Dear design office,

We run automation training rooms across the country, and we own and repair everything in them. For next year's courses we need a double-carrier Cartesian robot: two carriers on one beam, each with its own arm, vertical axis and gripper, working over a shared table. We expect to take 100 a year.

The trainees move acetal pegs, 18 mm in diameter, 24 mm long and 9 g. Each arm needs its own stand with at least three places, and both must reach a shared stand with at least six. The supplied grippers only have to handle pegs, but each tool face must carry 8 kg for tools that we add later. Each arm should cover at least 850 mm along the beam, 350 mm across and 130 mm vertically; the other arm may step aside for this. We want at least 1 m/s horizontally and 0.5 m/s vertically, all day.

It stands on our controller cabinet, whose top is 1,790 x 1,220 mm. Nothing may overhang that. There are six M8 fixings, 75 mm in from the edges, at the corners and at mid-length. Leads come up through a 50 mm hole on the centreline, 265 mm in front of the rear edge. The supply is single-phase 200 V, with 1,400 W of motor rating in all. Our floors and lifts allow 250 kg without the cabinet.

Rooms run from 5 to 35 °C. We provide an interlocked fence. We need an emergency stop to ISO 13850 at the front, and no load may drop when power fails. Our technicians should be able to take an arm off within an hour, with hand tools.

We are aiming at 30,000 euros each, without controllers. I understand that you have machining, sheet metal, welding and assembly in house, and the usual outside sources for castings, forgings, mouldings, extrusions, gears, plating, drives and cable.

Kind regards,
Head of Equipment, Training Rooms

# The design

**What the beam and arms must bear**

1. **Load cases.** With 8 kg at the tool, about 3.5 kg of vertical unit and 13 kg of arm, each carriage is tipped forward by (11.5 × 0.58 + 13 × 0.3) × 9.81 ≈ 104 N m, say 105. An emergency stop is worse. X's 1,000 N peak thrust on about 61 kg, counting the spinning rotor, gives 16 m/s² and twists the carriage by about 175 N m. Y's 500 N on about 18 kg gives 28 m/s². These masses are estimates.

2. **Cantilever arms.** A second beam in front would carry the arm tips, but it adds rails and a frame to the price and stands between the trainees and the pegs. The cantilever needs a wide carriage instead: four size 15 blocks, 96 mm apart across the beam and 93 mm along it. Tipping puts 105 / 0.096 / 2 ≈ 550 N on a block, and the stop 175 / 0.093 / 2 ≈ 940 N sideways. Such blocks carry around 10 kN.

3. **Arms on edge, tools facing inward.** Laid flat, each arm would take 136 mm of beam; on edge it takes 83 mm, and its deep side resists sag. The tool axes come within 108 mm of each other with the carriages' middles 240 mm apart.

**Two carriages, one screw**

4. **X: the nut turns, the screw stands.** Two turning screws would need two lanes, and they would whirl. At the asked travel a 15 mm screw is 1.4 m long: 22.4 / 1.4² × 0.00375 × 5,100 ≈ 220 rad/s, or 2,100 rpm, while 1 m/s on a 20 mm lead asks 3,000. So one screw stands still, and a 400 W hollow motor in each carriage turns its own nut. This also saves a screw. The rated 1.27 N m gives 339 N after 15% of losses, or 5.6 m/s². A 7907 angular-contact pair takes the thrust.

5. **A sprung screw end.** Over 15 K the aluminium beam outgrows the steel screw by 12e-6 × 1,496 × 15 ≈ 0.27 mm. A screw clamped at both ends with 1.3 kN is stretched by only 0.05 mm and would go slack after 3 K of cooling. Three disc springs at the right end keep it taut.

6. **Y: the screw turns.** Its free length is 0.57 m, so it whirls only near 8,600 rpm and needs 3,600 for 1.2 m/s. A simple 200 W motor at the rear gives 170 N. From the front row of an arm's own stand to the rear row of the shared one is 371 mm, so the stroke is 400 mm.

**A vertical axis that cannot drop its load**

7. **Fixed body, moving rod.** A moving body would lift its motor and brake with every peg and need another cable chain. Here only about 1 kg moves besides the load. Holding 9 kg takes 88 N; the 100 W motor gives 169 N continuously through a 10 mm lead. The brake holds 0.32 N m against 88 × 0.01 / 2π = 0.14 N m.

8. **The rod.** It is 304 tube, 17.94 mm outside and 13 mm inside. When X and Y stop together at full reach, 8 × √(28² + 16²) ≈ 258 N acts 186 mm below the bush: 48,000 N mm / 410 mm³ ≈ 117 MPa, under 60% of yield. The guide block and bush are then only 36.5 mm apart, which puts about 1.4 kN on the block.

9. **Grippers.** They are bought electric units of 40 N. Milled fingers have a seat curved to the peg's 18 mm and 2 mm deep.

**On the customer's cabinet**

10. **Table top.** It matches the cabinet at 1,790 x 1,220 mm, and the 1,600 mm base strip and every moving part stay inside it. The plate is 15 mm 5052 aluminium: 1.79 × 1.22 × 0.015 × 2,680 = 88 kg. In steel it alone would exceed the 250 kg limit. A 1 mm stainless skin takes the wear.

11. **Stands.** Each arm's own stand has four nests and the shared one eight, 18.5 mm wide for the 18 mm pegs.

12. **Leads.** Both base connectors sit over the edges of the cabinet's lead hole. The stop station stands 1.09 m from it, and straight down its lead would need one more 30 mm hole in the cabinet's top. A groove milled under the table plate, 10 mm wide and 8 mm deep, takes the 4.5 mm lead to the lead hole instead. An 11 mm plug under the station would leave only 5 of the table's 16 mm for the bend, so the lead is wired in. With 6 mm of room in the station's floor it turns at 6 + 16 - 2.25 ≈ 20 mm, over four times its thickness. Seven cables to each carriage fill about 9% of its chain. Coded plugs part in a box behind each arm and in a hood beside each vertical unit. An arm comes off after the box lid, five plugs and four M6 screws reached from outside, and takes its chain along.

**Making 100 a year**

- **Extruded 6063, milled where parts seat:** beam, arm and vertical frames, and arm brackets. The covers of beam and arm are extruded and drilled. One bracket profile serves both hands.
- **Sawn profile:** posts and stand columns; the posts are also faced to length.
- **Milled 6061:** carriage bodies, saddles, housings, adapters and fingers. Two hundred carriage bodies a year do not repay casting tools.
- **Milled or turned C45:** screw anchors, hollow shafts, rotor sleeves and vertical sliders.
- **Laser-cut, folded where needed:** trays, boxes, hoods and lids.
- **Moulded ABS:** only the three kinds of end cap, which are shells that milling would make dearly.
- **Bought:** guides, ball screws, bearings, frameless motors, resolvers, brakes, grippers, chains, connectors and stop station.

**Assembly**

1. Bolt down skin, strip, posts and beam plate; set the stands and the stop station, and tape its lead into the groove from below.
2. Bolt and dowel the beam; fit its rails.
3. Build each hollow motor on the bench and screw it to its blocks. Pass the screw through both, then fit nuts, anchors and springs.
4. Fit saddles, cover, end plates and brackets.
5. Build arms and vertical units aside. Bolt the arms to their brackets, then bolt and dowel the vertical units on with their adapters.
6. Fit trays, chains, plugs and lids; test the stop circuit and home the axes against their buffers.

**Check against the brief**

- **8 kg at each tool face:** met for holding, and for rod strength with the load's centre at the face. Each millimetre that a tool's centre hangs lower adds about 0.6 MPa; the lowest one allowed must be worked out before release, and tested. Sway at full reach is to be tested, because the rod's guide length is then shortest.
- **Coverage:** met, 950 x 400 x 150 mm against 850 x 350 x 130. The full 950 mm needs the other carriage at its end.
- **Speed:** met at the motors' rated 3,000 rpm (400 W / 1.27 N m = 315 rad/s): 1 m/s horizontally and 0.5 m/s vertically. For 1.2 and 0.6 m/s their maker must confirm 3,600 rpm; all-day heating is to be worked out for the courses' cycle and tested.
- **Places for pegs:** met, four, four and eight against three, three and six; each tool reaches 421 mm past the beam's middle, and the shared nests lie within 90.
- **Cabinet outline, fixings and lead hole:** the outline is met only if the table top has no plus tolerance, which its drawing must say. The plate's six M8 threads take screws from below; the customer must say whether the fixings let them through. The lead hole is met. The stop station's lead reaches the 50 mm hole by its groove, so the cabinet needs no other.
- **Supply:** met, 200 V and 2 × (400 + 200 + 100) = 1,400 W.
- **Mass:** estimated at 225 kg of the 250 allowed; to be summed piece by piece before release, and weighed.
- **5 to 35 °C:** met for the screw's tension, as 15 K takes 0.27 mm of the springs' 3 × 0.35 = 1.05 mm; the rest is to be tested.
- **Emergency stop:** a latching two-channel button is at the front left. ISO 13850 asks for yellow behind the red button, which a cream box would miss, so the box is yellow. Met for colours and for standing at the front; the standard's 0.6 to 1.7 m above the floor hangs on the cabinet's height, to be asked of the customer. The stop circuit is to be tested with the controllers.
- **No dropped load:** met for the vertical axis by the brake, missed for a gripped peg. The bought gripper has no lock, so a peg may fall when its power fails. It must give way to one that keeps its grip without power, by a spring or a self-locking screw; this may cost more and change the tool flange. The model still has the gripper without a lock.
- **Arm off within an hour:** to be tested.
- **30,000 euros:** not costed; quotes and hours must be summed first. The single X screw, shared bracket profile, milled blocks and few moulds serve it.

Known weak spots: the grippers slip at an estimated 0.9 kg, far below the arm's rating. The controllers keep the carriages apart, with buffers as the last resort. The arms' small end stops serve for homing; whether they and their holders stand an impact at full speed, 18 × 1.2² / 2 = 13 J, must be worked out before release, with larger ones if they don't, and is to be tested. Drawing out the X screw needs about 1.6 m of free space beside the beam.

design.py (build123d, millimetres) builds the pieces and their assembly, and ends with product, the parts list, where each made piece names the folder of its shop programs. Part 1 of 4:

FILE: design.py
"""Double-carrier Cartesian robot: two carriages on one X beam, each with a Y arm, a Z rod unit and a gripper."""
import math
from collections import defaultdict
from contextlib import contextmanager
from functools import cache
from types import SimpleNamespace as Sizes

from build123d import *


# Heights are measured from the top of the table. Side 1 is left (hand -1), side 2 is right (hand +1).
# In an axis module x runs along the screw, y across it and z up from its base. Round parts lie about their own z,
# at the station that they have along the screw.
LEFT, RIGHT = -1, 1
PX, MX, PY, MY, UP, DOWN = (1, 0, 0), (-1, 0, 0), (0, 1, 0), (0, -1, 0), (0, 0, 1), (0, 0, -1)

# ---------------------------------------------------------------- standards
PITCH = {3: 0.5, 4: 0.7, 5: 0.8, 6: 1, 8: 1.25}
TAP_DRILL = {3: 2.5, 4: 3.3, 5: 4.2, 6: 5, 8: 6.8}
CLEAR = {3: 3.4, 4: 4.5, 5: 5.5, 6: 6.6, 8: 9}
COUNTERBORE = {3: 6.2, 4: 7.8, 5: 9.5, 6: 11}
SINK = {3: 3.3, 5: 5.5, 6: 6.5}  # depth of a counterbore
CAP_HEAD = {3: 5.5, 4: 7, 5: 8.5, 6: 10, 8: 13}  # ISO 4762
KEY = {3: 2.5, 4: 3, 5: 4, 6: 5, 8: 6}
CLINCH = {3: Sizes(hole=4.2, d=6.3, h=1.5), 4: Sizes(hole=5.4, d=7.9, h=2)}
DIAGONALS = (45, 135, 225, 315)
LEAD_IN, SLIP, PILOT = 0.5, 0.04, 0.02  # chamfer at seats; clearance on the diameter of spigots and bonded seats, and of ground pilots
DOWEL = Sizes(d=6, length=16, hole=8.5, press=0.02, play=0.02, diamond="Diamond pin")  # press, play: shank and head of the diamond pin
SMALL_DOWEL = Sizes(d=3, length=6, hole=3.5, press=0.02, play=0.02, diamond="Small diamond pin")
RAIL15 = Sizes(w=15, h=12.5, pitch=60, m=4, sink=5.3, block_w=34, top=24, gap=4.5, across=26, thread=7)  # size 15 low profile guide
RAIL12 = Sizes(w=12, h=8, pitch=25, m=3, sink=4.5, block_w=27, top=13, gap=3, across=20, thread=3.5)  # size 12 miniature guide
NUT15 = Sizes(screw=15, lead=20, body=34, length=31, flange=55, flange_t=11, flats=36, nose=3, circle=45, m=5)  # ball nut 15 x 20
NUT12 = Sizes(screw=12, lead=10, body=24, length=25, flange=38, flange_t=7, flats=25, nose=0, circle=31, m=3)  # ball nut 12 x 10
B7907, B7001, B708 = Sizes(d=35, outer=55, w=10), Sizes(d=12, outer=28, w=8), Sizes(d=8, outer=22, w=7)
B6804, B6000 = Sizes(d=20, outer=32, w=7), Sizes(d=10, outer=26, w=8)
NIP = 0.2  # a retainer stands this far off its housing, so that it clamps the outer rings
KM7 = Sizes(d=52, h=8, face=44, slot=(5, 2))  # DIN 981 lock nut, M35 x 1.5
DISC = Sizes(d=25, bore=12.2, t=1.25, free=1.95, fitted=1.6, count=3)  # DIN 2093 springs in series: 1.3 kN, and 0.9 to 1.65 kN over 20 K either way
BUFFER = Sizes(d=15, h=18, m=4, stud=7, thread=8.5)
X_BUFFER = Sizes(d=25, h=40, m=6, stud=10, thread=11.5, y=43, z=66)  # a pair takes a loaded carriage's 44 J at full speed in 14 of its 18 mm

# ---------------------------------------------------------------- support
# The table top is the base plate of the whole. The controllers' cabinet under it is left out
TABLE = Sizes(half_l=895, y=(-805, 415), t=15, skin=1, play=1.5, screws_x=range(-860, 861, 344), screws_y=range(-771, 382, 384))
TABLE_WAYS = Sizes(controller=(0, 150), controller_d=50, stop_d=30, groove=(10, 8), groove_end=(15, 140), cabinet_x=(-820, 0, 820), cabinet_y=(-730, 340))
STRIP = Sizes(l=1600, w=220, t=25, bolt_x=786, bolt_y=80)
POST = Sizes(w=60, d=80, h=220, slots=(-15, 15))  # faced to length: the plate bears on the posts' ends
POST_X = (-682, -295, 295, 682)
PLATE = Sizes(l=1600, w=185, t=20)
SLOT = [(4, 0), (4, 2), (7, 2), (7, 5.5), (3.2, 9.6)]  # half an 8 mm profile slot: width, depth
WIDE_ANGLE = Sizes(w=58, leg=30, t=5, rib=3, hole=18, m=6, screw=14, slots=POST.slots)
SMALL_ANGLE = Sizes(w=28, leg=22, t=4, rib=3, hole=14.5, m=5, screw=12, slots=(0,))
STAND = Sizes(base_t=20, top_t=15, bolt_in=13)
OUTER_STAND = Sizes(x=365, y=-538, base=(172, 128), top=(95, 110), nests_x=(-29, 29), nests_y=(-33, 33),
                    column=Sizes(w=30, d=30, h=80, slots=SMALL_ANGLE.slots), angle=SMALL_ANGLE)
MIDDLE_STAND = Sizes(x=0, y=-233, base=(295, 130), top=(226, 106), nests_x=(-90, -30, 30, 90), nests_y=(-33, 33),
                     column=Sizes(w=60, d=60, h=80, slots=WIDE_ANGLE.slots), angle=WIDE_ANGLE)
PEG = Sizes(d=18, h=24, nest=18.5, nest_depth=3)
PEG_Z = STAND.base_t + OUTER_STAND.column.h + STAND.top_t - PEG.nest_depth
STOP = Sizes(x=-605, y=-753, w=68, h=64, wall=3, collar=30, stem=22, head=40, travel=4, bolt=24)

# ---------------------------------------------------------------- X axis
BEAM_Z = STRIP.t + POST.h + PLATE.t
SEAT = 20  # height of the rail seats in the X and Y frames
BLOCK_TOP = SEAT + RAIL15.top
X = Sizes(l=1560, half=72.5, seam=(1.5, 3), floor=6, ledge=31, screw_z=56, rail_y=48, rail_l=1420, rail_holes=24, block_l=57, block_x=46.5,
          carriage=460, out=135, stroke=950, end_t=12, end_thread=11, cover_under=104, cover_screw=(749, 15), dowel_x=600, dowel=10, dowel_slot=12,
          end_pocket=(24, 4))
X_SHOULDER = X.rail_y + RAIL15.w / 2
X_OUTSIDE = [(X.half - X.seam[0], 0), (X.half - X.seam[0], X.seam[1]), (X.half, X.seam[1]), (X.half, 36), (69.5, 52), (69.5, 82), (68, 91)]
X_INSIDE = [(65.5, 91), (66.5, 82), (66.5, 52), (69, 36), (69, 23.5), (X_SHOULDER, 23.5), (X_SHOULDER, SEAT), (X.ledge, SEAT), (X.ledge, X.floor)]
X_VOIDS = [(43, 53, 3.5, 11), (57, 69, 3.5, 12)]
X_COVER = [(55, X.cover_under), (55, 108), (47, 115)]
X_COVER_CELL = [(19, 105.6), (53.4, 105.6), (53.4, 107.3), (46.4, 113.4), (19, 113.4)]  # hollow, to span the beam and bear a hand
X_COVER_MIDDLE = [(11, 105.6), (11, 113.4)]
X_BOLTS = [(x, y) for x in range(-700, 701, 200) for y in (-22, 22)]
X_END_SCREWS = [(k * y, z) for k in (-1, 1) for y, z in ((37, 10), (63.5, 17.7))]
ANCHOR = Sizes(x=735, l=28, foot=36, tower=22.5, root=8.5, cheek=(-23, -9), cheek_top=80, pocket=(37, 13), bolts=(-2, 21), dowel=(9.5, 37),
               journal=12, flat=5.5, set_x=20.5, set_sink=32, screw_end=781, threads=(20, 15), slide=1, key_play=0.05)
CARRIAGE = Sizes(half_l=75, keel=(30, 22), flange=(65, 54), top=(56, 89), lead_slot=(-45, -27, 70), through=54, lip=(52.5, 2),
                 bolt=24.5, saddle_x=(-20, 20, 65), saddle_y=45)
CARRIAGE_DOWELS = [(0, -CARRIAGE.saddle_y), (45, CARRIAGE.saddle_y)]
SADDLE = Sizes(x0=-60, x1=120, half=62, deck=101, wing_in=57, wing_low=93, top=120, bolt_y=65, earth=(-24, 111))
LEAD_GROMMET = Sizes(l=14, z=(SADDLE.wing_low, SADDLE.deck + 1), motor=4, resolver=-3.5)
X_STATOR = Sizes(d=58, bore=34, z0=-28, z1=22, head=50, head_l=8, shaft=26, tab=None)  # 400 W hollow motor
X_SHAFT = Sizes(bore=17, tail=-78, thread=44, bearing=53, collar=41, flange=81, end=91, resolver=19.5)
X_RESOLVER = Sizes(d=48, bore=29, z0=-78, z1=-66, shaft=X_SHAFT.resolver)
X_TAIL = Sizes(z0=-83, z1=-54, square=60, bearing=-63, lead_r=21, notch=(16, 18.5), ring_circle=54, ring_t=3)
X_RETAINER = Sizes(square=60, t=5, bore=49)

# ---------------------------------------------------------------- Y axis
ARM_X, ARM_Y = 513, 12  # the base face of an arm, and the rear end of its frame
Y = Sizes(l=680, half=68, floor=4, ledge=30.5, screw_z=38, rail_y=38.5, rail_l=540, rail_x=385, rail_holes=9, block_l=40, block_x=40,
          slider=577, out=8, stroke=400, cover_under=73.5, cover_screw_x=(95, 673), cover_screw_y=15, mount_x=(25, 255), mount_y=56,
          cap_screw=(61.5, 24), thread=8.5, buffer=(27, 56))
Y_SHOULDER = Y.rail_y + RAIL15.w / 2
Y_REGISTER = Y_SHOULDER - 0.05
Y_OUTSIDE = [(67, 0), (Y.half, 1), (Y.half, 20), (66.5, 21), (66.5, 24), (Y.half, 25), (Y.half, 52), (65.5, 57)]
Y_INSIDE = [(63.2, 56), (65, 51), (65, 29), (57, 29), (57, 22.5), (Y_SHOULDER, 22.5), (Y_SHOULDER, SEAT), (Y.ledge, SEAT), (Y.ledge, Y.floor)]
Y_VOIDS = [(34, 44, 3.5, 11), (48, 64.5, 10, 18.5)]
Y_COVER = [(35, Y.cover_under), (35, 68), (39, 68), (39, Y.cover_under), (46, Y.cover_under), (48, 68), (54, 68), (54, 71), (47, 76)]  # ribs underneath
Y_CAP = Sizes(t=16, wall=2.5, face=3, draft=1, outline=[(64.5, 0.5), (67.5, 3.5), (67.5, 57), (52, 78)], grooves=(28, 37.5, 47, 56.5),
              groove_w=3, groove_l=108, groove_depth=1.2, notch=9, window=(78, 14))
BRACKET = Sizes(front=-280, rear=75, upright_rear=25, foot_w=78, foot_t=16, t=35, h=160, wall=8, void_w=20, voids=((19, 78), (90, 149)),
                groove=3, top_grooves=(23, 11), top_groove=1.5, bolts_x=(-66, -39, -12))
BRACKET_DOWELS = [(-52.5, -SADDLE.bolt_y), (-25.5, SADDLE.bolt_y)]
BRACKET_Z = BEAM_Z + SADDLE.top
ARM_Z = BRACKET_Z + BRACKET.foot_t + Y.half
Y_STAND = Sizes(keel=(29, 8), wing=32, half=33, bolt_y=39)  # section of the bearing block and the tip holder
Y_BLOCK = Sizes(x0=69, x1=104, register=3, room=51, bearing=84, through=22, bolts=(80, 96), tie=24)
Y_TIP = Sizes(x0=666, bearing=668, bolt=673, groove=9.6, clip_t=1)
Y_RETAINER = Sizes(d=44, bore=23, t=3, circle=36)
Y_STATOR = Sizes(d=56, bore=29, z0=40, z1=Y_BLOCK.x0 + Y_BLOCK.register, head=50, head_l=6, shaft=18, tab=Sizes(r=38, w=9.6, z=(34.5, 40)))  # 200 W
Y_SLEEVE = Sizes(bore=10, z0=12, z1=75, collar=24, collar_z=(27, 42), set_z=(31, 38), m=4, flat=4.5)
Y_RESOLVER = Sizes(d=37, bore=23, z0=15, z1=27, shaft=14, set_z=19)
Y_HOUSING = Sizes(square=60, flange=28, boss=46, z0=8, web=30, lug=(42, 9), slot=10, lead_r=34.5)
Y_SLIDER = Sizes(half_l=60, half=62, deck=66, wing=(56, 67), wing_low=59, top=83, keel=(21, 12, 45), bolt_x=(-50, 28), bolt_y=61.5,
                 dowel_x=-10, sink=12, nut_x=-54, recess=22, channel=(14, 48), pocket=(-8, 52, 18, 12), edge=4)

# ---------------------------------------------------------------- Z axis and tool
ADAPTER = Sizes(t=12, front=-602, rear=-495, top=640, tail=-412, tail_low=592)
Z = Sizes(half=24, front=-24.5, rear=33, wall=4, floor=27, seat=28.5, seat_w=14, lip=(18, 47), lip_y=40.5, lip_bolts=(-90, -30, 30, 90), lip_dowels=(-60, 60),
          z0=6, z1=215, cover_t=2.5, cover_screw=(19, 85), grease=(-4, 35), rail_l=208, rail_holes=8, block_l=45.4, block_holes=20,
          cover_thread=6.3, slider=60, down=45, stroke=150)
Z_MID = (Z.z0 + Z.z1) / 2
Z_INSIDE = [(14, Z.front), (14, -17), (20, -15), (20, 18), (14.5, 18), (14.5, Z.floor)]
Z_END_SCREWS = [(x, y) for x in (-17.5, 17.5) for y in (-20, 26)]
Z_END_PINS = [(x, 21) for x in (-18, 18)]
ROD_X = ARM_X - Y_SLIDER.top - ADAPTER.t - Z.half
ROD_Y, UNIT_Z = OUTER_STAND.y + OUTER_STAND.nests_y[0], 400
ROD = Sizes(d=18, play=0.06, bore=13, l=219, free=200, neck=16, thread=6, pitch=1, keyway=8)
ROD_NUT = Sizes(d=22.5, h=4.5, slot=(3, 1.5))
BUSH = Sizes(d=20, press=0.06, z=(-7, 5), boss=26, recess=30)  # ISO 3547, 18 x 20 x 12; its bore is drawn as pressed in
Z_SLIDER = Sizes(half=18, front=-14, h=45, block=20.5, seat=12.5, edge=1.5, pilot=6.5, neck=14.5, key_z=3.5)
Z_BUFFER = Sizes(t=8, lower=(21, 29), upper=(14, 23))  # 90 Shore A: each takes the loaded axis's 2.3 J in 3.4 of its 4.8 mm
Z_BLOCK = Sizes(half=21.5, rear=30.7, z1=246, pocket=(20, -15.5, 18), ceiling=227, bearing=230, through=14, relief=17, ring=24, ring_t=5, thread=3,
                sink=12, tie=(11.5, 19.5))
Z_STATOR = Sizes(d=38, bore=22, z0=254, z1=278, head=34, head_l=4.5, shaft=12, tab=Sizes(r=21, w=7.6, z=(278, 282)))  # 100 W
Z_HOUSING = Sizes(half=(20.5, 23.5), r=3, z1=286, bore=35, slot=8, slot_z=276)
Z_HOLDER = Sizes(z0=283.5, z1=299, sink=9, slot=6, circle=33, angles=(30, 150, 270), thread=10)
Z_RESOLVER = Sizes(d=26.5, bore=17, z0=286, z1=296, shaft=10)
Z_BRAKE = Sizes(d=39, z1=315, bore=14, spigot=(22, 2), flats=4.5, disc=(26, 301, 304))
Z_SLEEVE = Sizes(bore=6, z0=251, z1=Z_RESOLVER.z1, collar=16, collar_z=(277, 287), pin=(2, 14), pin_z=280, set_z=284, m=3, flat=2.5, shaft_end=306)
Z_CAP = Sizes(top=320, wall=2, r=4, draft=0.6, flutes=(-12, 0, 12), groove=(1, 0.6), screw_z=228, screw_x=10, slot=12, slot_top=312)
FLANGE = Sizes(plate=(48, 28, 8), boss=(34, 26), h=29, slit=1.5, slit_depth=20, clamp=(13, 23), bolt=(20.5, 8), pilot=14, pin=(3, 26), pin_z=14)
GRIPPER = Sizes(w=48, d=28, h=86, jaw=(12, 20), jaw_w=10, jaw_h=18, screws=(-5, -13), stroke=7, reserve=1.5, socket_z=45)  # reserve: a jaw's closing stroke left on a peg
RACK = Sizes(pinion=6, x=(-6, 14), w=3.5, z=(8.3, 11.5), shaft_top=30)
FINGER = Sizes(t=8, w=16, top=-1, tip=-46, nose=7)
FLANGE_Z = UNIT_Z + Z.slider - ROD.free - FLANGE.plate[2]
GRIPPER_Z = FLANGE_Z - GRIPPER.h
TIE = Sizes(x=12, z=(79, 183), base=14, off=7.5)

# ---------------------------------------------------------------- chains, boxes and wiring
CHAIN = Sizes(h=35, bar=4.5, bar_l=14, cheek=4, play=0.15, pin=10, foot=1, foot_t=3.5, end_l=38, bolt=(28, 15))
PIN_Z = CHAIN.h / 2 + CHAIN.foot
SHEET, LID = 2, 1.5
TRAY = Sizes(half_l=780, top=275, low=247, rear=196.5, lip=297, bolts=range(-750, 751, 150), bolt_z=255, thread=12, earth=(0, 144))
Y_TRAY = Sizes(x=(447, 523), y=(-615, -283), t=5, bolt_z=5, bolts=(-590, -470, -350))
X_CHAIN = Sizes(name="X", w=93, pitch=56, links=14, r=75, lane=144, fixed=110, moving=500, floor=TRAY.top)  # 77 x 25 inside
Y_CHAIN = Sizes(name="Y", w=73, pitch=46, links=11, r=65, lane=483, fixed=322, moving=540, floor=ARM_Z + Y.half + Y_TRAY.t)  # 57 x 25 inside
BOX = Sizes(x=(375, 500), y=(90, 198), floor=X_CHAIN.floor + 2 * X_CHAIN.r, top=505, flange=448, base_x=388, bolts=(420, 485), bolt_z=439,
            notch=(440, 497), junction=422, window=(18, 38), earth=(455, 107))
BOX_ARM = Sizes(t=10, outline=[(58, 359), (110, 359), (191, 410), (191, BOX.floor - SHEET), (97, BOX.floor - SHEET), (97, 400), (82, 384), (58, 384)],
                bolts_z=(98.5, 113), thread=8, top_y=(110, 178), top_thread=7.5)
HOOD = Sizes(x=(428.5, 537.5), y=(-562, -447), floor=Y_CHAIN.floor + 2 * Y_CHAIN.r, top=737, low=650, leg=600, mid=-505, half_l=54,
             bolt=22, bolt_z=657, leg_bolt=40, leg_z=615, notch=(-476, 722), junction=-467, earth=(524, -495))
NOTCH_R = 5
EDGE_GUARD = Sizes(l=40, wall=1, depth=4)
CLIP = Sizes(w=36, l=10, h=9, ways=(-10, 0, 10), cable_z=5.5, y=(-60, -190))
CENTRE_LID = Sizes(half_l=68, top=325, bolt=45, bolt_z=288, junction=30)
JUNCTION = Sizes(t=26, half=44, h=32, ears=((-17, -25), (17, 25)), ear=8, ear_t=3, window=(18, 82))
HOOD_JUNCTION = Sizes(half=31, h=54, ears=((0, -35), (0, 35)), upper=45)
PLUG = Sizes(out=11, nose=8, wall=0.5, latch=(2, 3.4), key=1.2, code_pitch=2.5)
POWER = Sizes(pitch=4.2, t=9.6, rim=1.2, rating="600 V 9 A", finish="white plastic")  # two-row latching plugs of 4.2 pitch, as Mini-Fit
SIGNAL = Sizes(pitch=3, t=8.3, rim=0.8, rating="250 V 5 A", finish="black plastic")  # of 3.0 pitch, as Micro-Fit
# Family, poles and coding: no plug mates with a socket of another name.
PLUGS = {"Motor trunk plug": (POWER, 12, 0), "Resolver trunk plug": (SIGNAL, 20, 0), "User plug": (SIGNAL, 10, -2), "Gripper plug": (SIGNAL, 10, 2),
         "Brake plug": (SIGNAL, 4, 0), **{f"{axis} motor plug": (POWER, 4, code) for code, axis in enumerate("XYZ", -1)},
         **{f"{axis} resolver plug": (SIGNAL, 8, code) for code, axis in enumerate("XYZ", -1)}}
# Rows of sockets, by their places along the row
TRUNK_ROW = {"Motor trunk plug": -26.5, "Resolver trunk plug": 5, "User plug": 31.5}
X_ROW = {"X motor plug": -11, "X resolver plug": 11}
ARM_ROW = {"Y motor plug": -36, "Y resolver plug": -20, "Z motor plug": -3, "Z resolver plug": 13, "User plug": 33}
HOOD_ROW = {"Z motor plug": -17, "Z resolver plug": 0, "User plug": 18}
Z_ROW = {"Z motor plug": 12, "Z resolver plug": 29, "Brake plug": 44}
WIRE = Sizes(motor=6, resolver=4, brake=4, user=8, earth=2, trunk=(-7.5, 0, 7.5))
# The cables of each chain, by their places across it. The three motor cables share one trunk plug, and the three resolver cables the other.
X_CHAIN.cables = {**{TRUNK_ROW["Motor trunk plug"] + y: WIRE.motor for y in WIRE.trunk},
                  **{TRUNK_ROW["Resolver trunk plug"] + y: WIRE.resolver for y in WIRE.trunk}, TRUNK_ROW["User plug"]: WIRE.user}
Y_CHAIN.cables = dict(zip(HOOD_ROW.values(), (WIRE.motor, WIRE.resolver, WIRE.user)))
CLAMP = Sizes(t=5, x=-35.5, top=7)
LUG = Sizes(d=8, bore=4.3, t=0.8, barrel=(7, 12), wire_z=2, washer_t=0.5, thread=8)


# ================================================================ features
STANDS, HANGS = (Align.CENTER, Align.CENTER, Align.MIN), (Align.CENTER, Align.CENTER, Align.MAX)


def on(way, spots):
    """Places at the spots, each with its z pointing that way."""
    return [Location(Plane(spot, z_dir=way)) for spot in spots]


def grid(xs, ys, zs):
    return [(x, y, z) for x in xs for y in ys for z in zs]


def both(v):
    return (-v, v)


def level(spots, z):
    return [(x, y, z) for x, y in spots]


def circle_of(d, angles, z):
    return [(d / 2 * math.cos(math.radians(a)), d / 2 * math.sin(math.radians(a)), z) for a in angles]


def whole(half):
    """An outline from its right half."""
    return [*half, *((-a, b) for a, b in reversed(half))]


def corners(a0, a1, b0, b1):
    return [(a0, b0), (a1, b0), (a1, b1), (a0, b1)]


def paired(voids):
    return [corners(k * a0, k * a1, b0, b1) for a0, a1, b0, b1 in voids for k in (1, -1)]


def slab(xs, ys, zs, mode=Mode.ADD):
    with Locations((sum(xs) / 2, sum(ys) / 2, sum(zs) / 2)):
        Box(abs(xs[1] - xs[0]), abs(ys[1] - ys[0]), abs(zs[1] - zs[0]), mode=mode)


def prism(axis, span, outline, voids=(), rounds=(), mode=Mode.ADD, draft=0):
    """An outline extruded along x (drawn in y, z), y (x, z) or z (x, y). rounds: (radius, corners) to fillet."""
    plane, way = {"x": (Plane.YZ.offset(span[0]), PX), "y": (Plane.XZ.offset(-span[0]), PY), "z": (Plane.XY.offset(span[0]), UP)}[axis]
    with BuildSketch(plane) as sketch:
        Polygon(*anticlockwise(outline), align=None)
        for void in voids:
            Polygon(*anticlockwise(void), align=None, mode=Mode.SUBTRACT)
        for radius, spots in rounds:
            fillet([v for v in sketch.vertices() if any(math.dist((v.X, v.Y), p) < 0.01 for p in spots)], radius)
    extrude(sketch.sketch, span[1] - span[0], dir=way, taper=draft, mode=mode)


def anticlockwise(points):
    return points if sum(a[0] * b[1] - a[1] * b[0] for a, b in zip(points, [*points[1:], points[0]])) > 0 else points[::-1]


def pad(axis, span, box, radius, mode=Mode.ADD, draft=0):
    """A rectangle with round corners, extruded."""
    prism(axis, span, corners(*box), rounds=[(radius, corners(*box))], mode=mode, draft=draft)


def octagon(half, cut):
    return whole([(half - cut, -half), (half, cut - half), (half, half - cut), (half - cut, half)])


def spin(outline, mode=Mode.ADD):
    """An outline of (diameter, z) revolved about z."""
    with BuildSketch(Plane.XZ) as sketch:
        Polygon(*anticlockwise([(d / 2, z) for d, z in outline]), align=None)
    revolve(sketch.sketch, Axis.Z, mode=mode)


def steps(*rows):
    """(diameter, from, to) rows as an outline."""
    return [point for d, z0, z1 in rows for point in ((d, z0), (d, z1))]


def eased(d, z0, z1, inside=False, ends=(True, True), c=LEAD_IN):
    """One diameter of an outline, with lead-in chamfers."""
    edge = d + 2 * c * (1 if inside else -1)
    return [*([(edge, z0), (d, z0 + c)] if ends[0] else [(d, z0)]), *([(d, z1 - c), (edge, z1)] if ends[1] else [(d, z1)])]


def ring(outside, inside):
    spin([*outside, *reversed(inside)])


def drill(way, spots, d, depth):
    with Locations(*on(way, spots)):
        Cylinder(d / 2, depth, align=HANGS, mode=Mode.SUBTRACT)


def tap(way, spots, m, depth):
    """A blind thread, with the tap drill's run-on."""
    drill(way, spots, m, depth)
    drill(way, spots, TAP_DRILL[m], depth + 2 * PITCH[m])


def counterbore(way, spots, m, sink, depth):
    drill(way, spots, COUNTERBORE[m], sink)
    drill(way, spots, CLEAR[m], depth)


def countersink(way, spots, m, depth):
    """For ISO 10642 heads."""
    drill(way, spots, CLEAR[m], depth)
    with Locations(*on(way, spots)):
        Cone(CLEAR[m] / 2, 1.12 * m, 1.12 * m - CLEAR[m] / 2, align=HANGS, mode=Mode.SUBTRACT)


def seat(way, spots, d, depth):
    """A reamed or bored hole with its lead-in."""
    drill(way, spots, d, depth)
    with Locations(*on(way, spots)):
        Cone(d / 2, d / 2 + LEAD_IN, LEAD_IN, align=HANGS, mode=Mode.SUBTRACT)


def fold(axis, span, path, t):
    """Sheet of thickness t along a square-cornered centre line, bent at an inside radius of t."""
    ways = [(Vector(*b) - Vector(*a)).normalized() for a, b in zip(path, path[1:])]
    lefts = [Vector(-w.Y, w.X) * t / 2 for w in ways]
    shifts = [lefts[0], *(a + b for a, b in zip(lefts, lefts[1:])), lefts[-1]]
    sides = {k: [(p[0] + k * s.X, p[1] + k * s.Y) for p, s in zip(path, shifts)] for k in (1, -1)}
    turns = [(i, round(a.cross(b).Z)) for i, (a, b) in enumerate(zip(ways, ways[1:]), 1)]
    prism(axis, span, sides[1] + sides[-1][::-1], rounds=[(t, [sides[k][i] for i, k in turns]), (2 * t, [sides[-k][i] for i, k in turns])])


def handed(hand, about=Plane.YZ):
    if hand == LEFT:
        mirror(about=about, mode=Mode.REPLACE)


def hexagon(across, z0, z1, mode=Mode.ADD):
    with BuildSketch(Plane.XY.offset(z0)) as sketch:
        RegularPolygon(across / 2, 6, major_radius=False)
    extrude(sketch.sketch, z1 - z0, mode=mode)


# ================================================================ standard parts
@cache
def make_cap_screw(m, length):
    with BuildPart() as p:
        Cylinder(m / 2, length, align=HANGS)
        Cylinder(CAP_HEAD[m] / 2, m, align=STANDS)
        hexagon(KEY[m], 0.45 * m, m, Mode.SUBTRACT)
    return p.part


@cache
def make_button_screw(m, length):
    with BuildPart() as p:
        spin([(0, -length), (m, -length), (m, 0), (1.9 * m, 0), (1.9 * m, 0.08 * m), (1.72 * m, 0.22 * m), (0.8 * m, 0.55 * m), (0, 0.55 * m)])
        hexagon(0.62 * m, 0.22 * m, 0.55 * m, Mode.SUBTRACT)
    return p.part


@cache
def make_flat_screw(m, length):
    with BuildPart() as p:
        spin([(0, -length), (m, -length), (m, -0.62 * m), (2.24 * m, 0), (0, 0)])
        hexagon(0.62 * m, -0.44 * m, 0, Mode.SUBTRACT)
    return p.part


@cache
def make_set_screw(m, length):
    with BuildPart() as p:
        spin([(0, -length), (0.77 * m, -length), (m, 0.12 * m - length), (m, 0), (0, 0)])
        hexagon(m / 2, -m / 2, 0, Mode.SUBTRACT)
    return p.part


@cache
def make_dowel(d, length):
    with BuildPart() as p:
        spin([(0, 0), *eased(d, 0, length, c=d / 10), (0, length)])
    return p.part


def make_diamond_pin(pin):
    """Its free half is relieved along x, toward the round dowel of the pair."""
    d, length, c = pin.d, pin.length, pin.d / 12
    with BuildPart() as p:
        spin([(0, 0), *eased(d + pin.press, 0, length / 2, ends=(True, False), c=c), *eased(d - pin.play, length / 2, length, ends=(False, True), c=c), (0, length)])
        prism("z", (length / 2, length), corners(*both(d), *both(d)), [whole([(0.15 * d, -d / 2 - 0.1), (0.35 * d, 0), (0.15 * d, d / 2 + 0.1)])], mode=Mode.SUBTRACT)
    return p.part


def make_spring_pin(d, length):
    """ISO 8752, as it sits in its hole."""
    with BuildPart() as p:
        ring(eased(d, *both(length / 2), c=d / 10), steps((0.6 * d, *both(length / 2))))
        slab((0, d), both(d / 20), both(length / 2), Mode.SUBTRACT)
    return p.part


def make_disc_spring():
    """As fitted; its outer edge lies on z = 0."""
    s = DISC
    with BuildPart() as p:
        spin([(s.d, 0), (s.d, s.t), (s.bore, s.fitted), (s.bore, s.fitted - s.t)])
    return p.part


@cache
def make_thin_nut(d, across):
    with BuildPart() as p:
        hexagon(across, 0, d / 2)
        spin([(d, 0), (across, 0), (across * 1.2, d / 8), (across * 1.2, 3 * d / 8), (across, d / 2), (d, d / 2)], Mode.INTERSECT)
    return p.part


@cache
def make_clinch_nut(m):
    with BuildPart() as p:
        ring(steps((CLINCH[m].hole, -0.9, 0), (CLINCH[m].d, 0, CLINCH[m].h)), steps((m, -0.9, CLINCH[m].h)))
    return p.part


def parting(b):
    return b.d + 0.32 * (b.outer - b.d)


def make_inner_ring(b):
    with BuildPart() as p:
        ring(steps((parting(b), 0, b.w)), steps((b.d, 0, b.w)))
    return p.part


def make_outer_ring(b):
    """With balls and seals, which stand back from the ring's faces."""
    bore, land = parting(b) + 0.1, b.outer - 0.32 * (b.outer - b.d)
    with BuildPart() as p:
        ring(steps((b.outer, 0, b.w)), steps((land, 0, 0.3), (bore, 0.3, b.w - 0.3), (land, b.w - 0.3, b.w)))
    return p.part


def rail_holes(rail, count):
    return [(i - (count - 1) / 2) * rail.pitch for i in range(count)]


def rail_section(rail, play=0):
    """Foot, waist and a head with a raceway above and below it on each side."""
    w, h = rail.w / 2 + play, rail.h
    return whole([(w, 0), (w, 0.3 * h), (0.75 * w, 0.44 * h), (0.75 * w, 0.6 * h - play), (w, 0.74 * h - play), (w, 0.88 * h + play), (0.8 * w, h + play)])


def make_rail(rail, length, count):
    with BuildPart() as p:
        prism("x", both(length / 2), rail_section(rail))
        counterbore(UP, grid(rail_holes(rail, count), [0], [rail.h]), rail.m, rail.sink, rail.h)
    return p.part


def block_holes(rail, along):
    return grid(both(along / 2) if along else [0], both(rail.across / 2), [rail.top])


def make_guide_block(rail, length, along):
    """Steel body between two end caps with wipers."""
    half = rail.block_w / 2
    with BuildPart() as p:
        slab(both(length / 2 - rail.w / 2), both(half), (rail.gap, rail.top))
        slab(both(length / 2), both(half - 0.5), (rail.gap, rail.top - 0.5))
        prism("x", both(length / 2), rail_section(rail, 0.05), mode=Mode.SUBTRACT)
        drill(UP, block_holes(rail, along), rail.m, rail.thread)
    return p.part


def nut_holes(nut, z):
    return circle_of(nut.circle, (60, 120, 240, 300), z)


def make_ball_nut(nut):
    """Flange from z = 0 up, then the body; the flats face x."""
    top = nut.flange_t + nut.length
    with BuildPart() as p:
        Cylinder(nut.flange / 2, nut.flange_t, align=STANDS)
        slab(both(nut.flats / 2), both(nut.flange), (0, top), Mode.INTERSECT)
        spin([(0, -nut.nose), *eased(nut.body - SLIP, -nut.nose, top), (0, top)])
        drill(UP, [(0, 0, top)], nut.screw + 0.1, top + nut.nose)
        drill(UP, nut_holes(nut, nut.flange_t), CLEAR[nut.m], nut.flange_t)
    return p.part


def make_stator(s):
    """Nine-pole stack with moulded winding heads; the lead leaves by the tab."""
    with BuildPart() as p:
        ring([*eased(s.head - SLIP, s.z0 - s.head_l, s.z0, ends=(True, False)), *eased(s.d - SLIP, s.z0, s.z1),
              *eased(s.head - SLIP, s.z1, s.z1 + s.head_l, ends=(False, True))],
             steps((s.bore + 2, s.z0 - s.head_l, s.z0), (s.bore, s.z0, s.z1), (s.bore + 2, s.z1, s.z1 + s.head_l)))
        with Locations((0, 0, s.z0)), PolarLocations(s.bore / 2, 9, 20):
            Box(1.6, 2, s.z1 - s.z0, align=STANDS, mode=Mode.SUBTRACT)
        if s.tab:
            slab((s.head / 2 - 2, s.tab.r), both(s.tab.w / 2), s.tab.z)
    return p.part


def make_magnet_ring(s, z0, z1):
    with BuildPart() as p:
        ring(steps((s.bore - 1, z0, z1)), eased(s.shaft, z0, z1, inside=True))
        with Locations((0, 0, z0)), PolarLocations(s.bore / 2 - 0.5, 6, 30):
            Box(2, 1, z1 - z0, align=STANDS, mode=Mode.SUBTRACT)
    return p.part


def make_resolver_stator(r):
    with BuildPart() as p:
        ring(eased(r.d - SLIP, r.z0, r.z1), steps((r.bore + 3, r.z0, r.z0 + 2), (r.bore, r.z0 + 2, r.z1 - 2), (r.bore + 3, r.z1 - 2, r.z1)))
    return p.part


def make_resolver_rotor(r):
    with BuildPart() as p:
        ring(steps((r.bore - 1, r.z0 + 1, r.z1)), eased(r.shaft, r.z0 + 1, r.z1, inside=True))
    return p.part


def make_buffer(b):
    with BuildPart() as p:
        spin([(0, -b.stud), *steps((b.m, -b.stud, 0)), *eased(b.d, 0, b.h, ends=(False, True), c=2), (0, b.h)])
    return p.part


# ================================================================ support
def profile_outline(c):
    """Slotted profile, face by face."""
    points = []
    for turn, (half, depth) in enumerate([(c.w / 2, c.d / 2), (c.d / 2, c.w / 2)] * 2):
        face = [(1 - half, -depth)]
        for s in c.slots:
            face += [(s - w, z - depth) for w, z in SLOT] + [(s + w, z - depth) for w, z in reversed(SLOT)]
        face += [(half - 1, -depth), (half - 0.3, 0.3 - depth)]
        for _ in range(turn):
            face = [(-y, x) for x, y in face]
        points += face
    return points


def profile_voids(c):
    if len(c.slots) == 1:
        return []
    arm, x, y, skin_x, skin_y = 5.5, c.w / 2 - 12, c.d / 2 - 12, c.w / 2 - 2.5, c.d / 2 - 2.5
    half = [(arm, -skin_y), (arm, -y), (x, -y), (x, -arm), (skin_x, -arm)]
    return [whole(half + [(a, -b) for a, b in reversed(half)])]


def make_profile(c):
    with BuildPart() as p:
        prism("z", (0, c.h), profile_outline(c), profile_voids(c))
    return p.part


def make_post():
    return make_profile(POST)


def make_outer_column():
    return make_profile(OUTER_STAND.column)


def make_middle_column():
    return make_profile(MIDDLE_STAND.column)


def faces_of(c):
    """A place at the foot of each face of a profile, x pointing out."""
    return [Rot(0, 0, 90 * i) * Pos((c.d if i % 2 else c.w) / 2, 0, 0) for i in range(4)]


def angle_holes(c, angle, z, xs=(0,)):
    return [tuple((Pos(x, 0, z) * face * Pos(angle.hole, s, 0)).position) for x in xs for face in faces_of(c) for s in angle.slots]


def angle_thread(angle):
    return angle.screw - angle.t + 1.5 * PITCH[angle.m]


def make_angle_bracket(a):
    with BuildPart() as p:
        prism("y", both(a.w / 2), [(0, 0), (a.leg, 0), (a.leg, a.t), (a.t, a.leg), (0, a.leg)])
        slab((a.t, a.leg), both(a.w / 2 - a.rib), (a.t, a.leg), Mode.SUBTRACT)
        drill(UP, grid([a.hole], a.slots, [a.t]), CLEAR[a.m], a.t)
        drill(PX, grid([a.t], a.slots, [a.hole]), CLEAR[a.m], a.t)
    return p.part


def make_slot_nut(m):
    """Its sprung ball holds it behind the slot's lips; z = 0 is the profile's face and x runs along the slot."""
    with BuildPart() as p:
        prism("x", both(8), whole([(3.8, -8), (6.5, -5.3), (6.5, -2), (3.8, -2), (3.8, -0.8)]))
        with Locations((5.5, 0, 2 - SLOT[-1][1])):
            Sphere(2)
        drill(UP, [(0, 0, 0)], m, 8)
    return p.part


TABLE_SCREWS = [(x, y) for x in TABLE.screws_x for y in TABLE.screws_y if abs(x) == TABLE.screws_x[-1] or y in (TABLE.screws_y[0], TABLE.screws_y[-1])]
STRIP_BOLTS = grid(both(STRIP.bolt_x), both(STRIP.bolt_y), [STRIP.t])
STOP_BOLTS = [(k * STOP.bolt, -k * STOP.bolt, STOP.wall) for k in (-1, 1)]  # on the diagonal that clears the lead's groove
CABINET_THREADS = grid(TABLE_WAYS.cabinet_x, TABLE_WAYS.cabinet_y, [-TABLE.skin])


def table_threads():
    """By thread size: for the strip, the stands, the skin and the stop button."""
    stands = ((LEFT, OUTER_STAND), (RIGHT, OUTER_STAND), (RIGHT, MIDDLE_STAND))
    return {8: [(x, y) for x, y, _ in STRIP_BOLTS], 6: [(hand * s.x + x, s.y + y) for hand, s in stands for x, y, _ in stand_bolts(s)],
            5: TABLE_SCREWS, 4: [(STOP.x + x, STOP.y + y) for x, y, _ in STOP_BOLTS]}


def table_layer(top, t, tapped):
    pad("z", (top - t, top), (*both(TABLE.half_l), *TABLE.y), 4)
    drill(UP, [(*TABLE_WAYS.controller, top)], TABLE_WAYS.controller_d, t)
    drill(UP, [(STOP.x, STOP.y, top)], TABLE_WAYS.stop_d, t)
    for m, spots in table_threads().items():
        drill(UP, level(spots, top), m if tapped else m + TABLE.play, t)


def make_table_plate():
    with BuildPart() as p:
        table_layer(-TABLE.skin, TABLE.t, tapped=True)
        drill(UP, CABINET_THREADS, 8, TABLE.t)
        (x, y), (width, deep) = TABLE_WAYS.groove_end, TABLE_WAYS.groove  # takes the stop station's lead to the controllers' hole
        with BuildSketch(Plane.XY.offset(-TABLE.skin - TABLE.t)), Locations(((STOP.x + x) / 2, (STOP.y + y) / 2)):
            SlotCenterToCenter(math.dist((STOP.x, STOP.y), (x, y)), width, rotation=math.degrees(math.atan2(y - STOP.y, x - STOP.x)))
        extrude(amount=deep, mode=Mode.SUBTRACT)
    return p.part


def make_table_skin():
    with BuildPart() as p:
        table_layer(0, TABLE.skin, tapped=False)
    return p.part


def make_base_strip():
    with BuildPart() as p:
        Box(STRIP.l, STRIP.w, STRIP.t, align=STANDS)
        drill(UP, STRIP_BOLTS, CLEAR[8], STRIP.t)
        tap(UP, angle_holes(POST, WIDE_ANGLE, STRIP.t, POST_X), WIDE_ANGLE.m, angle_thread(WIDE_ANGLE))
    return p.part


TRAY_THREADS = grid(TRAY.bolts, [PLATE.w / 2], [TRAY.bolt_z - BEAM_Z + PLATE.t])


def make_beam_plate():
    with BuildPart() as p:
        Box(PLATE.l, PLATE.w, PLATE.t, align=STANDS)
        tap(DOWN, angle_holes(POST, WIDE_ANGLE, 0, POST_X), WIDE_ANGLE.m, angle_thread(WIDE_ANGLE))
        drill(UP, level(X_BOLTS, PLATE.t), 8, PLATE.t)
        seat(UP, grid(both(X.dowel_x), [0], [PLATE.t]), X.dowel, 14.5)
        tap(PY, TRAY_THREADS, 5, TRAY.thread)
    return p.part


def stand_bolts(s):
    return grid(both(s.base[0] / 2 - STAND.bolt_in), both(s.base[1] / 2 - STAND.bolt_in), [STAND.base_t])


def make_stand_base(s):
    with BuildPart() as p:
        Box(*s.base, STAND.base_t, align=STANDS)
        counterbore(UP, stand_bolts(s), 6, SINK[6], STAND.base_t)
        tap(UP, angle_holes(s.column, s.angle, STAND.base_t), s.angle.m, angle_thread(s.angle))
    return p.part


def make_stand_nest(s):
    with BuildPart() as p:
        Box(*s.top, STAND.top_t, align=STANDS)
        seat(UP, grid(s.nests_x, s.nests_y, [STAND.top_t]), PEG.nest, PEG.nest_depth)
        tap(DOWN, angle_holes(s.column, s.angle, 0), s.angle.m, angle_thread(s.angle))
    return p.part


def make_outer_base():
    return make_stand_base(OUTER_STAND)


def make_middle_base():
    return make_stand_base(MIDDLE_STAND)


def make_outer_nest():
    return make_stand_nest(OUTER_STAND)


def make_middle_nest():
    return make_stand_nest(MIDDLE_STAND)


def make_peg():
    with BuildPart() as p:
        spin([(0, 0), *eased(PEG.d, 0, PEG.h, c=1), (0, PEG.h)])
    return p.part


def make_stop_box():
    """Box with lid seam, collar, two-channel contact block and a grip for the lead in its floor."""
    half, room = STOP.w / 2, STOP.w / 2 - STOP.wall
    with BuildPart() as p:
        pad("z", (0, STOP.h), (-half, half, -half, half), 5)
        fillet(p.edges().group_by(Axis.Z)[-1], 2)
        pad("z", (42, 42.6), (-half - 1, half + 1, -half - 1, half + 1), 5, Mode.SUBTRACT)
        pad("z", (42, 42.6), (0.6 - half, half - 0.6, 0.6 - half, half - 0.6), 5)
        slab(both(room), both(room), (STOP.wall, STOP.h - STOP.wall), Mode.SUBTRACT)
        slab(both(15), both(15), (30, STOP.h))
        slab(both(10), both(8), (0, 10))
        drill(DOWN, [(0, 0, 0)], 10, 6)  # room for the lead's bend
        with Locations((0, 0, STOP.h)):
            Cylinder(STOP.collar / 2, 9, align=STANDS)
        drill(UP, [(0, 0, STOP.h + 9)], STOP.stem + 0.2, 16 + STOP.travel)
        drill(UP, STOP_BOLTS, CLEAR[4], STOP.wall)
        drill(UP, [(x, y, STOP.h) for x, y, _ in STOP_BOLTS], COUNTERBORE[4], STOP.wall)
    return p.part


def make_stop_button():
    with BuildPart() as p:
        spin([(0, STOP.h - 7), *steps((STOP.stem, STOP.h - 7, STOP.h + 14), (STOP.head, STOP.h + 14, STOP.h + 28)), (0, STOP.h + 28)])
        fillet(p.edges().group_by(Axis.Z)[-1], 5)
    return p.part


# ================================================================ X axis
def anchor_pins(x, z):
    return grid([x + ANCHOR.dowel[0]], both(ANCHOR.dowel[1]), [z])


def x_buffers(x):
    return grid([x], both(X_BUFFER.y), [X_BUFFER.z])


X_FRAME_PINS = [(k * x, y) for k in (-1, 1) for x, y, _ in anchor_pins(ANCHOR.x, SEAT)]


def make_x_frame():
    with BuildPart() as p:
        prism("x", both(X.l / 2), whole(X_OUTSIDE + X_INSIDE), paired(X_VOIDS))
        drill(UP, grid(rail_holes(RAIL15, X.rail_holes), both(X.rail_y), [SEAT]), RAIL15.m, 10)
        drill(UP, grid([k * (ANCHOR.x + x) for k in (-1, 1) for x in ANCHOR.bolts], both(X.rail_y), [SEAT]), 6, 10)
        seat(UP, level(X_FRAME_PINS, SEAT), DOWEL.d, DOWEL.hole)
        drill(UP, level(X_BOLTS, X.floor), CLEAR[8], X.floor)
        seat(UP, [(-X.dowel_x, 0, X.floor)], X.dowel, X.floor)
        with BuildSketch(), Locations((X.dowel_x, 0)):  # the second dowel only sets the beam's direction
            SlotOverall(X.dowel_slot, X.dowel)
        extrude(amount=X.floor, mode=Mode.SUBTRACT)
        for way in (PX, MX):
            tap(way, [(way[0] * X.l / 2, y, z) for y, z in X_END_SCREWS], 5, X.end_thread)
    return p.part


X_COVER_SCREWS = grid(both(X.cover_screw[0]), both(X.cover_screw[1]), [X_COVER[-1][1]])
X_COVER_VOIDS = [X_COVER_CELL, whole(X_COVER_MIDDLE), [(-y, z) for y, z in X_COVER_CELL]]
X_COVER_T = X_COVER[-1][1] - X.cover_under


def make_x_cover():
    with BuildPart() as p:
        prism("x", both(X.l / 2), whole(X_COVER), X_COVER_VOIDS)
        drill(UP, X_COVER_SCREWS, CLEAR[4], X_COVER_T)
    return p.part


def make_x_end_plate():
    with BuildPart() as p:
        prism("x", (0, X.end_t), whole([X_OUTSIDE[0], *X_OUTSIDE[2:], *X_COVER[-2:]]), rounds=[(40, whole([X_OUTSIDE[-3]]))])
        drill(MX, [(0, 0, X.screw_z)], *X.end_pocket)  # for the screw's end
        counterbore(PX, [(X.end_t, y, z) for y, z in X_END_SCREWS], 5, SINK[5], X.end_t)
    return p.part


def make_screw_anchor():
    """The ball nut runs into the tower's pocket; the cheeks carry the buffers."""
    a, root, side, (pocket, floor) = ANCHOR, (ANCHOR.tower, ANCHOR.foot), X_SHOULDER - 0.5, ANCHOR.pocket
    with BuildPart() as p:
        prism("x", (0, a.l), whole([(side, SEAT), (side, a.foot), root, (a.tower, X.cover_under)]), rounds=[(a.root, whole([root]))])
        for span in ((X.ledge, side), (-side, -X.ledge)):
            prism("y", span, [(a.cheek[0], SEAT), (0, SEAT), (0, a.foot), (a.cheek[1], a.foot), (a.cheek[1], a.cheek_top), (a.cheek[0], a.cheek_top)])
        drill(MX, [(0, 0, X.screw_z)], pocket, floor)
        seat(MX, [(floor, 0, X.screw_z)], a.journal, a.l - floor)
        drill(MX, x_buffers(a.cheek[0]), X_BUFFER.m, a.cheek[1] - a.cheek[0])
        drill(DOWN, grid(a.bolts, both(X.rail_y), [SEAT]), CLEAR[6], a.foot - SEAT)
        seat(DOWN, anchor_pins(0, SEAT), DOWEL.d, a.foot - SEAT)
        drill(UP, [(a.set_x, 0, X.cover_under)], CLEAR[6], a.set_sink)  # set screw that keys the ball screw
        drill(UP, [(a.set_x, 0, X.cover_under)], 5, X.cover_under - X.screw_z)
        tap(UP, grid([X.cover_screw[0] - a.x], both(X.cover_screw[1]), [X.cover_under]), 4, 8.5)
    return p.part


def make_x_ball_screw():
    """The left shoulder is clamped to its anchor. The right one stands clear, and disc springs keep the screw stretched as the beam warms or cools."""
    a, end, left = ANCHOR, ANCHOR.screw_end, -ANCHOR.x - ANCHOR.pocket[1]
    right = -left - a.slide
    with BuildPart() as p:
        spin([(0, -end), *eased(a.journal, -end, left, ends=(True, False)), *steps((NUT15.screw, left, right), (a.journal - PILOT, right, end - a.threads[1])),
              *eased(a.journal, end - a.threads[1], end, ends=(False, True)), (0, end)])
        for middle in both(a.x + a.set_x):
            slab(both(6), (a.flat, 7), (middle - 5, middle + 5), Mode.SUBTRACT)
    return p.part


X_BLOCK_SIDE = X.rail_y - RAIL15.block_w / 2  # the keel lies against one rail's blocks, which squares the arm to the beam
X_BLOCK_SCREWS_X = [k * X.block_x + j * RAIL15.across / 2 for k in (-1, 1) for j in (-1, 1)]
X_BLOCK_SCREWS_Y = [k * X.rail_y + j * RAIL15.across / 2 for k in (-1, 1) for j in (-1, 1)]


def make_carriage_body():
    # Milled from a block where a larger series would be cast
    c, end = CARRIAGE, CARRIAGE.half_l
    with BuildPart() as p:
        prism("x", both(end), whole([c.keel, (c.keel[0], BLOCK_TOP), (c.flange[0], BLOCK_TOP), c.flange, (c.top[0], c.flange[1]), c.top]))
        slab(both(end), (0, X_BLOCK_SIDE), (c.keel[1], BLOCK_TOP))
        drill(PX, [(end, 0, X.screw_z)], c.lip[0], 2 * end)
        drill(MX, [(-end, 0, X.screw_z)], c.through, end + X_SHAFT.bearing - c.lip[1])
        seat(PX, [(end, 0, X.screw_z)], B7907.outer, end - X_SHAFT.bearing)
        seat(MX, [(-end, 0, X.screw_z)], X_STATOR.d, end + X_STATOR.z1)
        slab(c.lead_slot[:2], both(c.top[0]), (c.lead_slot[2], c.top[1]), Mode.SUBTRACT)
        counterbore(UP, grid(X_BLOCK_SCREWS_X, both(X.rail_y - RAIL15.across / 2), [c.top[1]]), 4, c.top[1] - c.flange[1], c.top[1] - BLOCK_TOP)
        drill(UP, grid(X_BLOCK_SCREWS_X, both(X.rail_y + RAIL15.across / 2), [c.flange[1]]), CLEAR[4], c.flange[1] - BLOCK_TOP)
        tap(UP, grid(c.saddle_x, both(c.saddle_y), [c.top[1]]), 6, 12)
        seat(UP, level(CARRIAGE_DOWELS, c.top[1]), DOWEL.d, DOWEL.hole)
        for way in (PX, MX):
            tap(way, grid([way[0] * end], both(c.bolt), (X.screw_z - c.bolt, X.screw_z + c.bolt)), 4, 9.2)
        tap(MX, x_buffers(-end), X_BUFFER.m, X_BUFFER.thread)
    return p.part


def make_saddle(hand):
    """Its wings rise through the slots beside the cover; the leads pass under the rear wing."""
    s, low, shift = SADDLE, CARRIAGE.top[1], ARM_X - X.carriage
    with BuildPart() as p:
        prism("x", (s.x0, s.x1), whole([(s.half, low), (s.half, s.wing_low), (X.half, s.wing_low), (X.half, s.top), (s.wing_in, s.top), (s.wing_in, s.deck)]))
        pad("z", (low, LEAD_GROMMET.z[1]), (*CARRIAGE.lead_slot[:2], 8, X.half + 10), 5.5, Mode.SUBTRACT)
        counterbore(UP, grid(CARRIAGE.saddle_x, both(CARRIAGE.saddle_y), [s.deck]), 6, SINK[6], s.deck - low)
        seat(DOWN, level([(x, hand * y) for x, y in CARRIAGE_DOWELS], low), DOWEL.d, s.deck - low)
        tap(UP, grid([x + shift for x in BRACKET.bolts_x], both(s.bolt_y), [s.top]), 6, 12)
        seat(UP, [(x + shift, y, s.top) for x, y in BRACKET_DOWELS], DOWEL.d, DOWEL.hole)
        tap(MX, grid([s.x0], [s.bolt_y], BOX_ARM.bolts_z), 4, BOX_ARM.thread)
        tap(PY, [(s.earth[0], X.half, s.earth[1])], 4, LUG.thread)
        handed(hand, Plane.XZ)
    return p.part


X_SHAFT_OUTSIDE = [
    *eased(X_SHAFT.resolver - SLIP, X_SHAFT.tail, X_RESOLVER.z1, ends=(True, False), c=0.3),
    *steps((B6804.d, X_RESOLVER.z1, X_TAIL.bearing + B6804.w), (23, X_TAIL.bearing + B6804.w, X_STATOR.z0 - 1)),
    *eased(X_STATOR.shaft - SLIP, X_STATOR.z0 - 1, X_STATOR.z1, ends=(True, False)),
    *steps((30, X_STATOR.z1, X_SHAFT.thread)),
    *eased(B7907.d, X_SHAFT.thread, X_SHAFT.bearing + 2 * B7907.w, ends=(True, False), c=1),
    *steps((X_SHAFT.collar, X_SHAFT.bearing + 2 * B7907.w, X_SHAFT.flange)),
    *eased(NUT15.flange, X_SHAFT.flange, X_SHAFT.end)]
X_SHAFT_INSIDE = [*steps((X_SHAFT.bore, X_SHAFT.tail, X_SHAFT.end - NUT15.nose - 0.5)),
                  *eased(NUT15.body, X_SHAFT.end - NUT15.nose - 0.5, X_SHAFT.end, inside=True, ends=(False, True))]


def make_hollow_shaft():
    with BuildPart() as p:
        ring(X_SHAFT_OUTSIDE, X_SHAFT_INSIDE)
        drill(UP, nut_holes(NUT15, X_SHAFT.end), NUT15.m, X_SHAFT.end - X_SHAFT.flange)
    return p.part


def make_shaft_lock_nut():
    n = KM7
    with BuildPart() as p:
        ring([(n.d, 0), (n.d, n.h - (n.d - n.face) / 2 * math.tan(math.radians(30))), (n.face, n.h)], steps((B7907.d, 0, n.h)))
        with PolarLocations(n.d / 2, 4):
            Box(2 * n.slot[1], n.slot[0], n.h, align=STANDS, mode=Mode.SUBTRACT)
    return p.part

def make_x_retainer():
    r, face = X_RETAINER, CARRIAGE.half_l + NIP
    with BuildPart() as p:
        prism("z", (face, face + r.t), octagon(r.square / 2, 3))
        spin([(0, face), (0, X_SHAFT.bearing + 2 * B7907.w), *eased(B7907.outer - 0.2, X_SHAFT.bearing + 2 * B7907.w, face, ends=(True, False))])
        drill(UP, [(0, 0, face + r.t)], r.bore, 2 * r.t)
        drill(UP, grid(both(CARRIAGE.bolt), both(CARRIAGE.bolt), [face + r.t]), CLEAR[4], r.t)
    return p.part


X_RING_ANGLES = (20, 160, 200, 340)


def make_tail_housing():
    t, face = X_TAIL, -CARRIAGE.half_l
    with BuildPart() as p:
        prism("z", (t.z0, face), octagon(t.square / 2, 3))
        spin([(0, face), *eased(X_STATOR.d - SLIP, face, t.z1, ends=(False, True)), (0, t.z1)])
        seat(UP, [(0, 0, t.z1)], B6804.outer, t.z1 - t.z0)
        seat(DOWN, [(0, 0, t.z0)], X_RESOLVER.d, X_RESOLVER.z1 - t.z0)
        pad("z", (face, t.z1), (*both(t.notch[0] / 2), t.notch[1], t.square), 5.5, Mode.SUBTRACT)  # passes the resolver's lead with its plug on
        drill(DOWN, grid(both(CARRIAGE.bolt), both(CARRIAGE.bolt), [t.z0]), CLEAR[4], face - t.z0)
        tap(DOWN, circle_of(t.ring_circle, X_RING_ANGLES, t.z0), 3, 5.8)
    return p.part


CLAMP_RING_FACE = X_TAIL.z0 - NIP - X_TAIL.ring_t
CLAMP_RING_OUTSIDE = [*steps((61, CLAMP_RING_FACE, X_TAIL.z0 - NIP)), *eased(X_RESOLVER.d - 0.2, X_TAIL.z0 - NIP, X_RESOLVER.z0, ends=(False, True))]
CLAMP_RING_INSIDE = steps((24, CLAMP_RING_FACE, X_TAIL.z0 - NIP), (42, X_TAIL.z0 - NIP, X_RESOLVER.z0))


def make_clamp_ring():
    with BuildPart() as p:
        ring(CLAMP_RING_OUTSIDE, CLAMP_RING_INSIDE)
        drill(DOWN, circle_of(X_TAIL.ring_circle, X_RING_ANGLES, CLAMP_RING_FACE), CLEAR[3], X_TAIL.ring_t)
    return p.part


# ================================================================ Y axis
BRACKET_MID = BRACKET.foot_t + Y.half
BRACKET_OUTLINE = [(-BRACKET.foot_w, 0), (BRACKET.t, 0), (BRACKET.t, BRACKET_MID - BRACKET.groove), (BRACKET.t - 2, BRACKET_MID),
                   (BRACKET.t, BRACKET_MID + BRACKET.groove), (BRACKET.t, BRACKET.h - 2), (BRACKET.t - 2, BRACKET.h),
                   *((x + k * BRACKET.top_groove, BRACKET.h - BRACKET.top_groove * (k == 0)) for x in BRACKET.top_grooves for k in (1, 0, -1)),
                   (0, BRACKET.h), (0, BRACKET.foot_t), (2 - BRACKET.foot_w, BRACKET.foot_t), (-BRACKET.foot_w, BRACKET.foot_t - 2)]
BRACKET_VOIDS = [corners(BRACKET.wall, BRACKET.wall + BRACKET.void_w, *zs) for zs in BRACKET.voids]


def arm_bolts(x):
    return grid([x], [ARM_Y - u for u in Y.mount_x], (BRACKET_MID - Y.mount_y, BRACKET_MID + Y.mount_y))


def make_arm_bracket(hand):
    """x = 0 is the face that carries the arm."""
    b = BRACKET
    with BuildPart() as p:
        prism("y", (b.front, b.rear), BRACKET_OUTLINE, BRACKET_VOIDS)
        pad("x", (0, b.t), (b.upright_rear, b.rear + 20, b.foot_t, b.h + 20), 9, Mode.SUBTRACT)
        counterbore(UP, grid(b.bolts_x, both(SADDLE.bolt_y), [b.foot_t]), 6, SINK[6], b.foot_t)
        seat(DOWN, level(BRACKET_DOWELS, 0), DOWEL.d, b.foot_t)
        counterbore(PX, arm_bolts(b.t), 6, b.t - b.wall, b.t)
        handed(hand)
    return p.part


def make_y_frame():
    with BuildPart() as p:
        prism("x", (0, Y.l), whole(Y_OUTSIDE + Y_INSIDE), paired(Y_VOIDS))
        drill(UP, grid([Y.rail_x + x for x in rail_holes(RAIL15, Y.rail_holes)], both(Y.rail_y), [SEAT]), RAIL15.m, 10)
        drill(UP, grid((*Y_BLOCK.bolts, Y_TIP.bolt), both(Y_STAND.bolt_y), [SEAT]), 5, 10)
        drill(DOWN, grid(Y.mount_x, both(Y.mount_y), [0]), 6, 11)
        for way, x in ((MX, 0), (PX, Y.l)):
            tap(way, grid([x], both(Y.cap_screw[0]), [Y.cap_screw[1]]), 4, Y.thread)
        for way in (PY, MY):
            tap(way, grid([ARM_Y - y for y in Y_TRAY.bolts], [way[1] * Y.half], [Y_TRAY.bolt_z]), 4, Y.thread)
    return p.part


Y_COVER_SCREWS = grid(Y.cover_screw_x, both(Y.cover_screw_y), [Y_COVER[-1][1]])


def make_y_cover():
    with BuildPart() as p:
        prism("x", (0, Y.l), whole(Y_COVER))
        drill(UP, Y_COVER_SCREWS, CLEAR[4], 3)
    return p.part
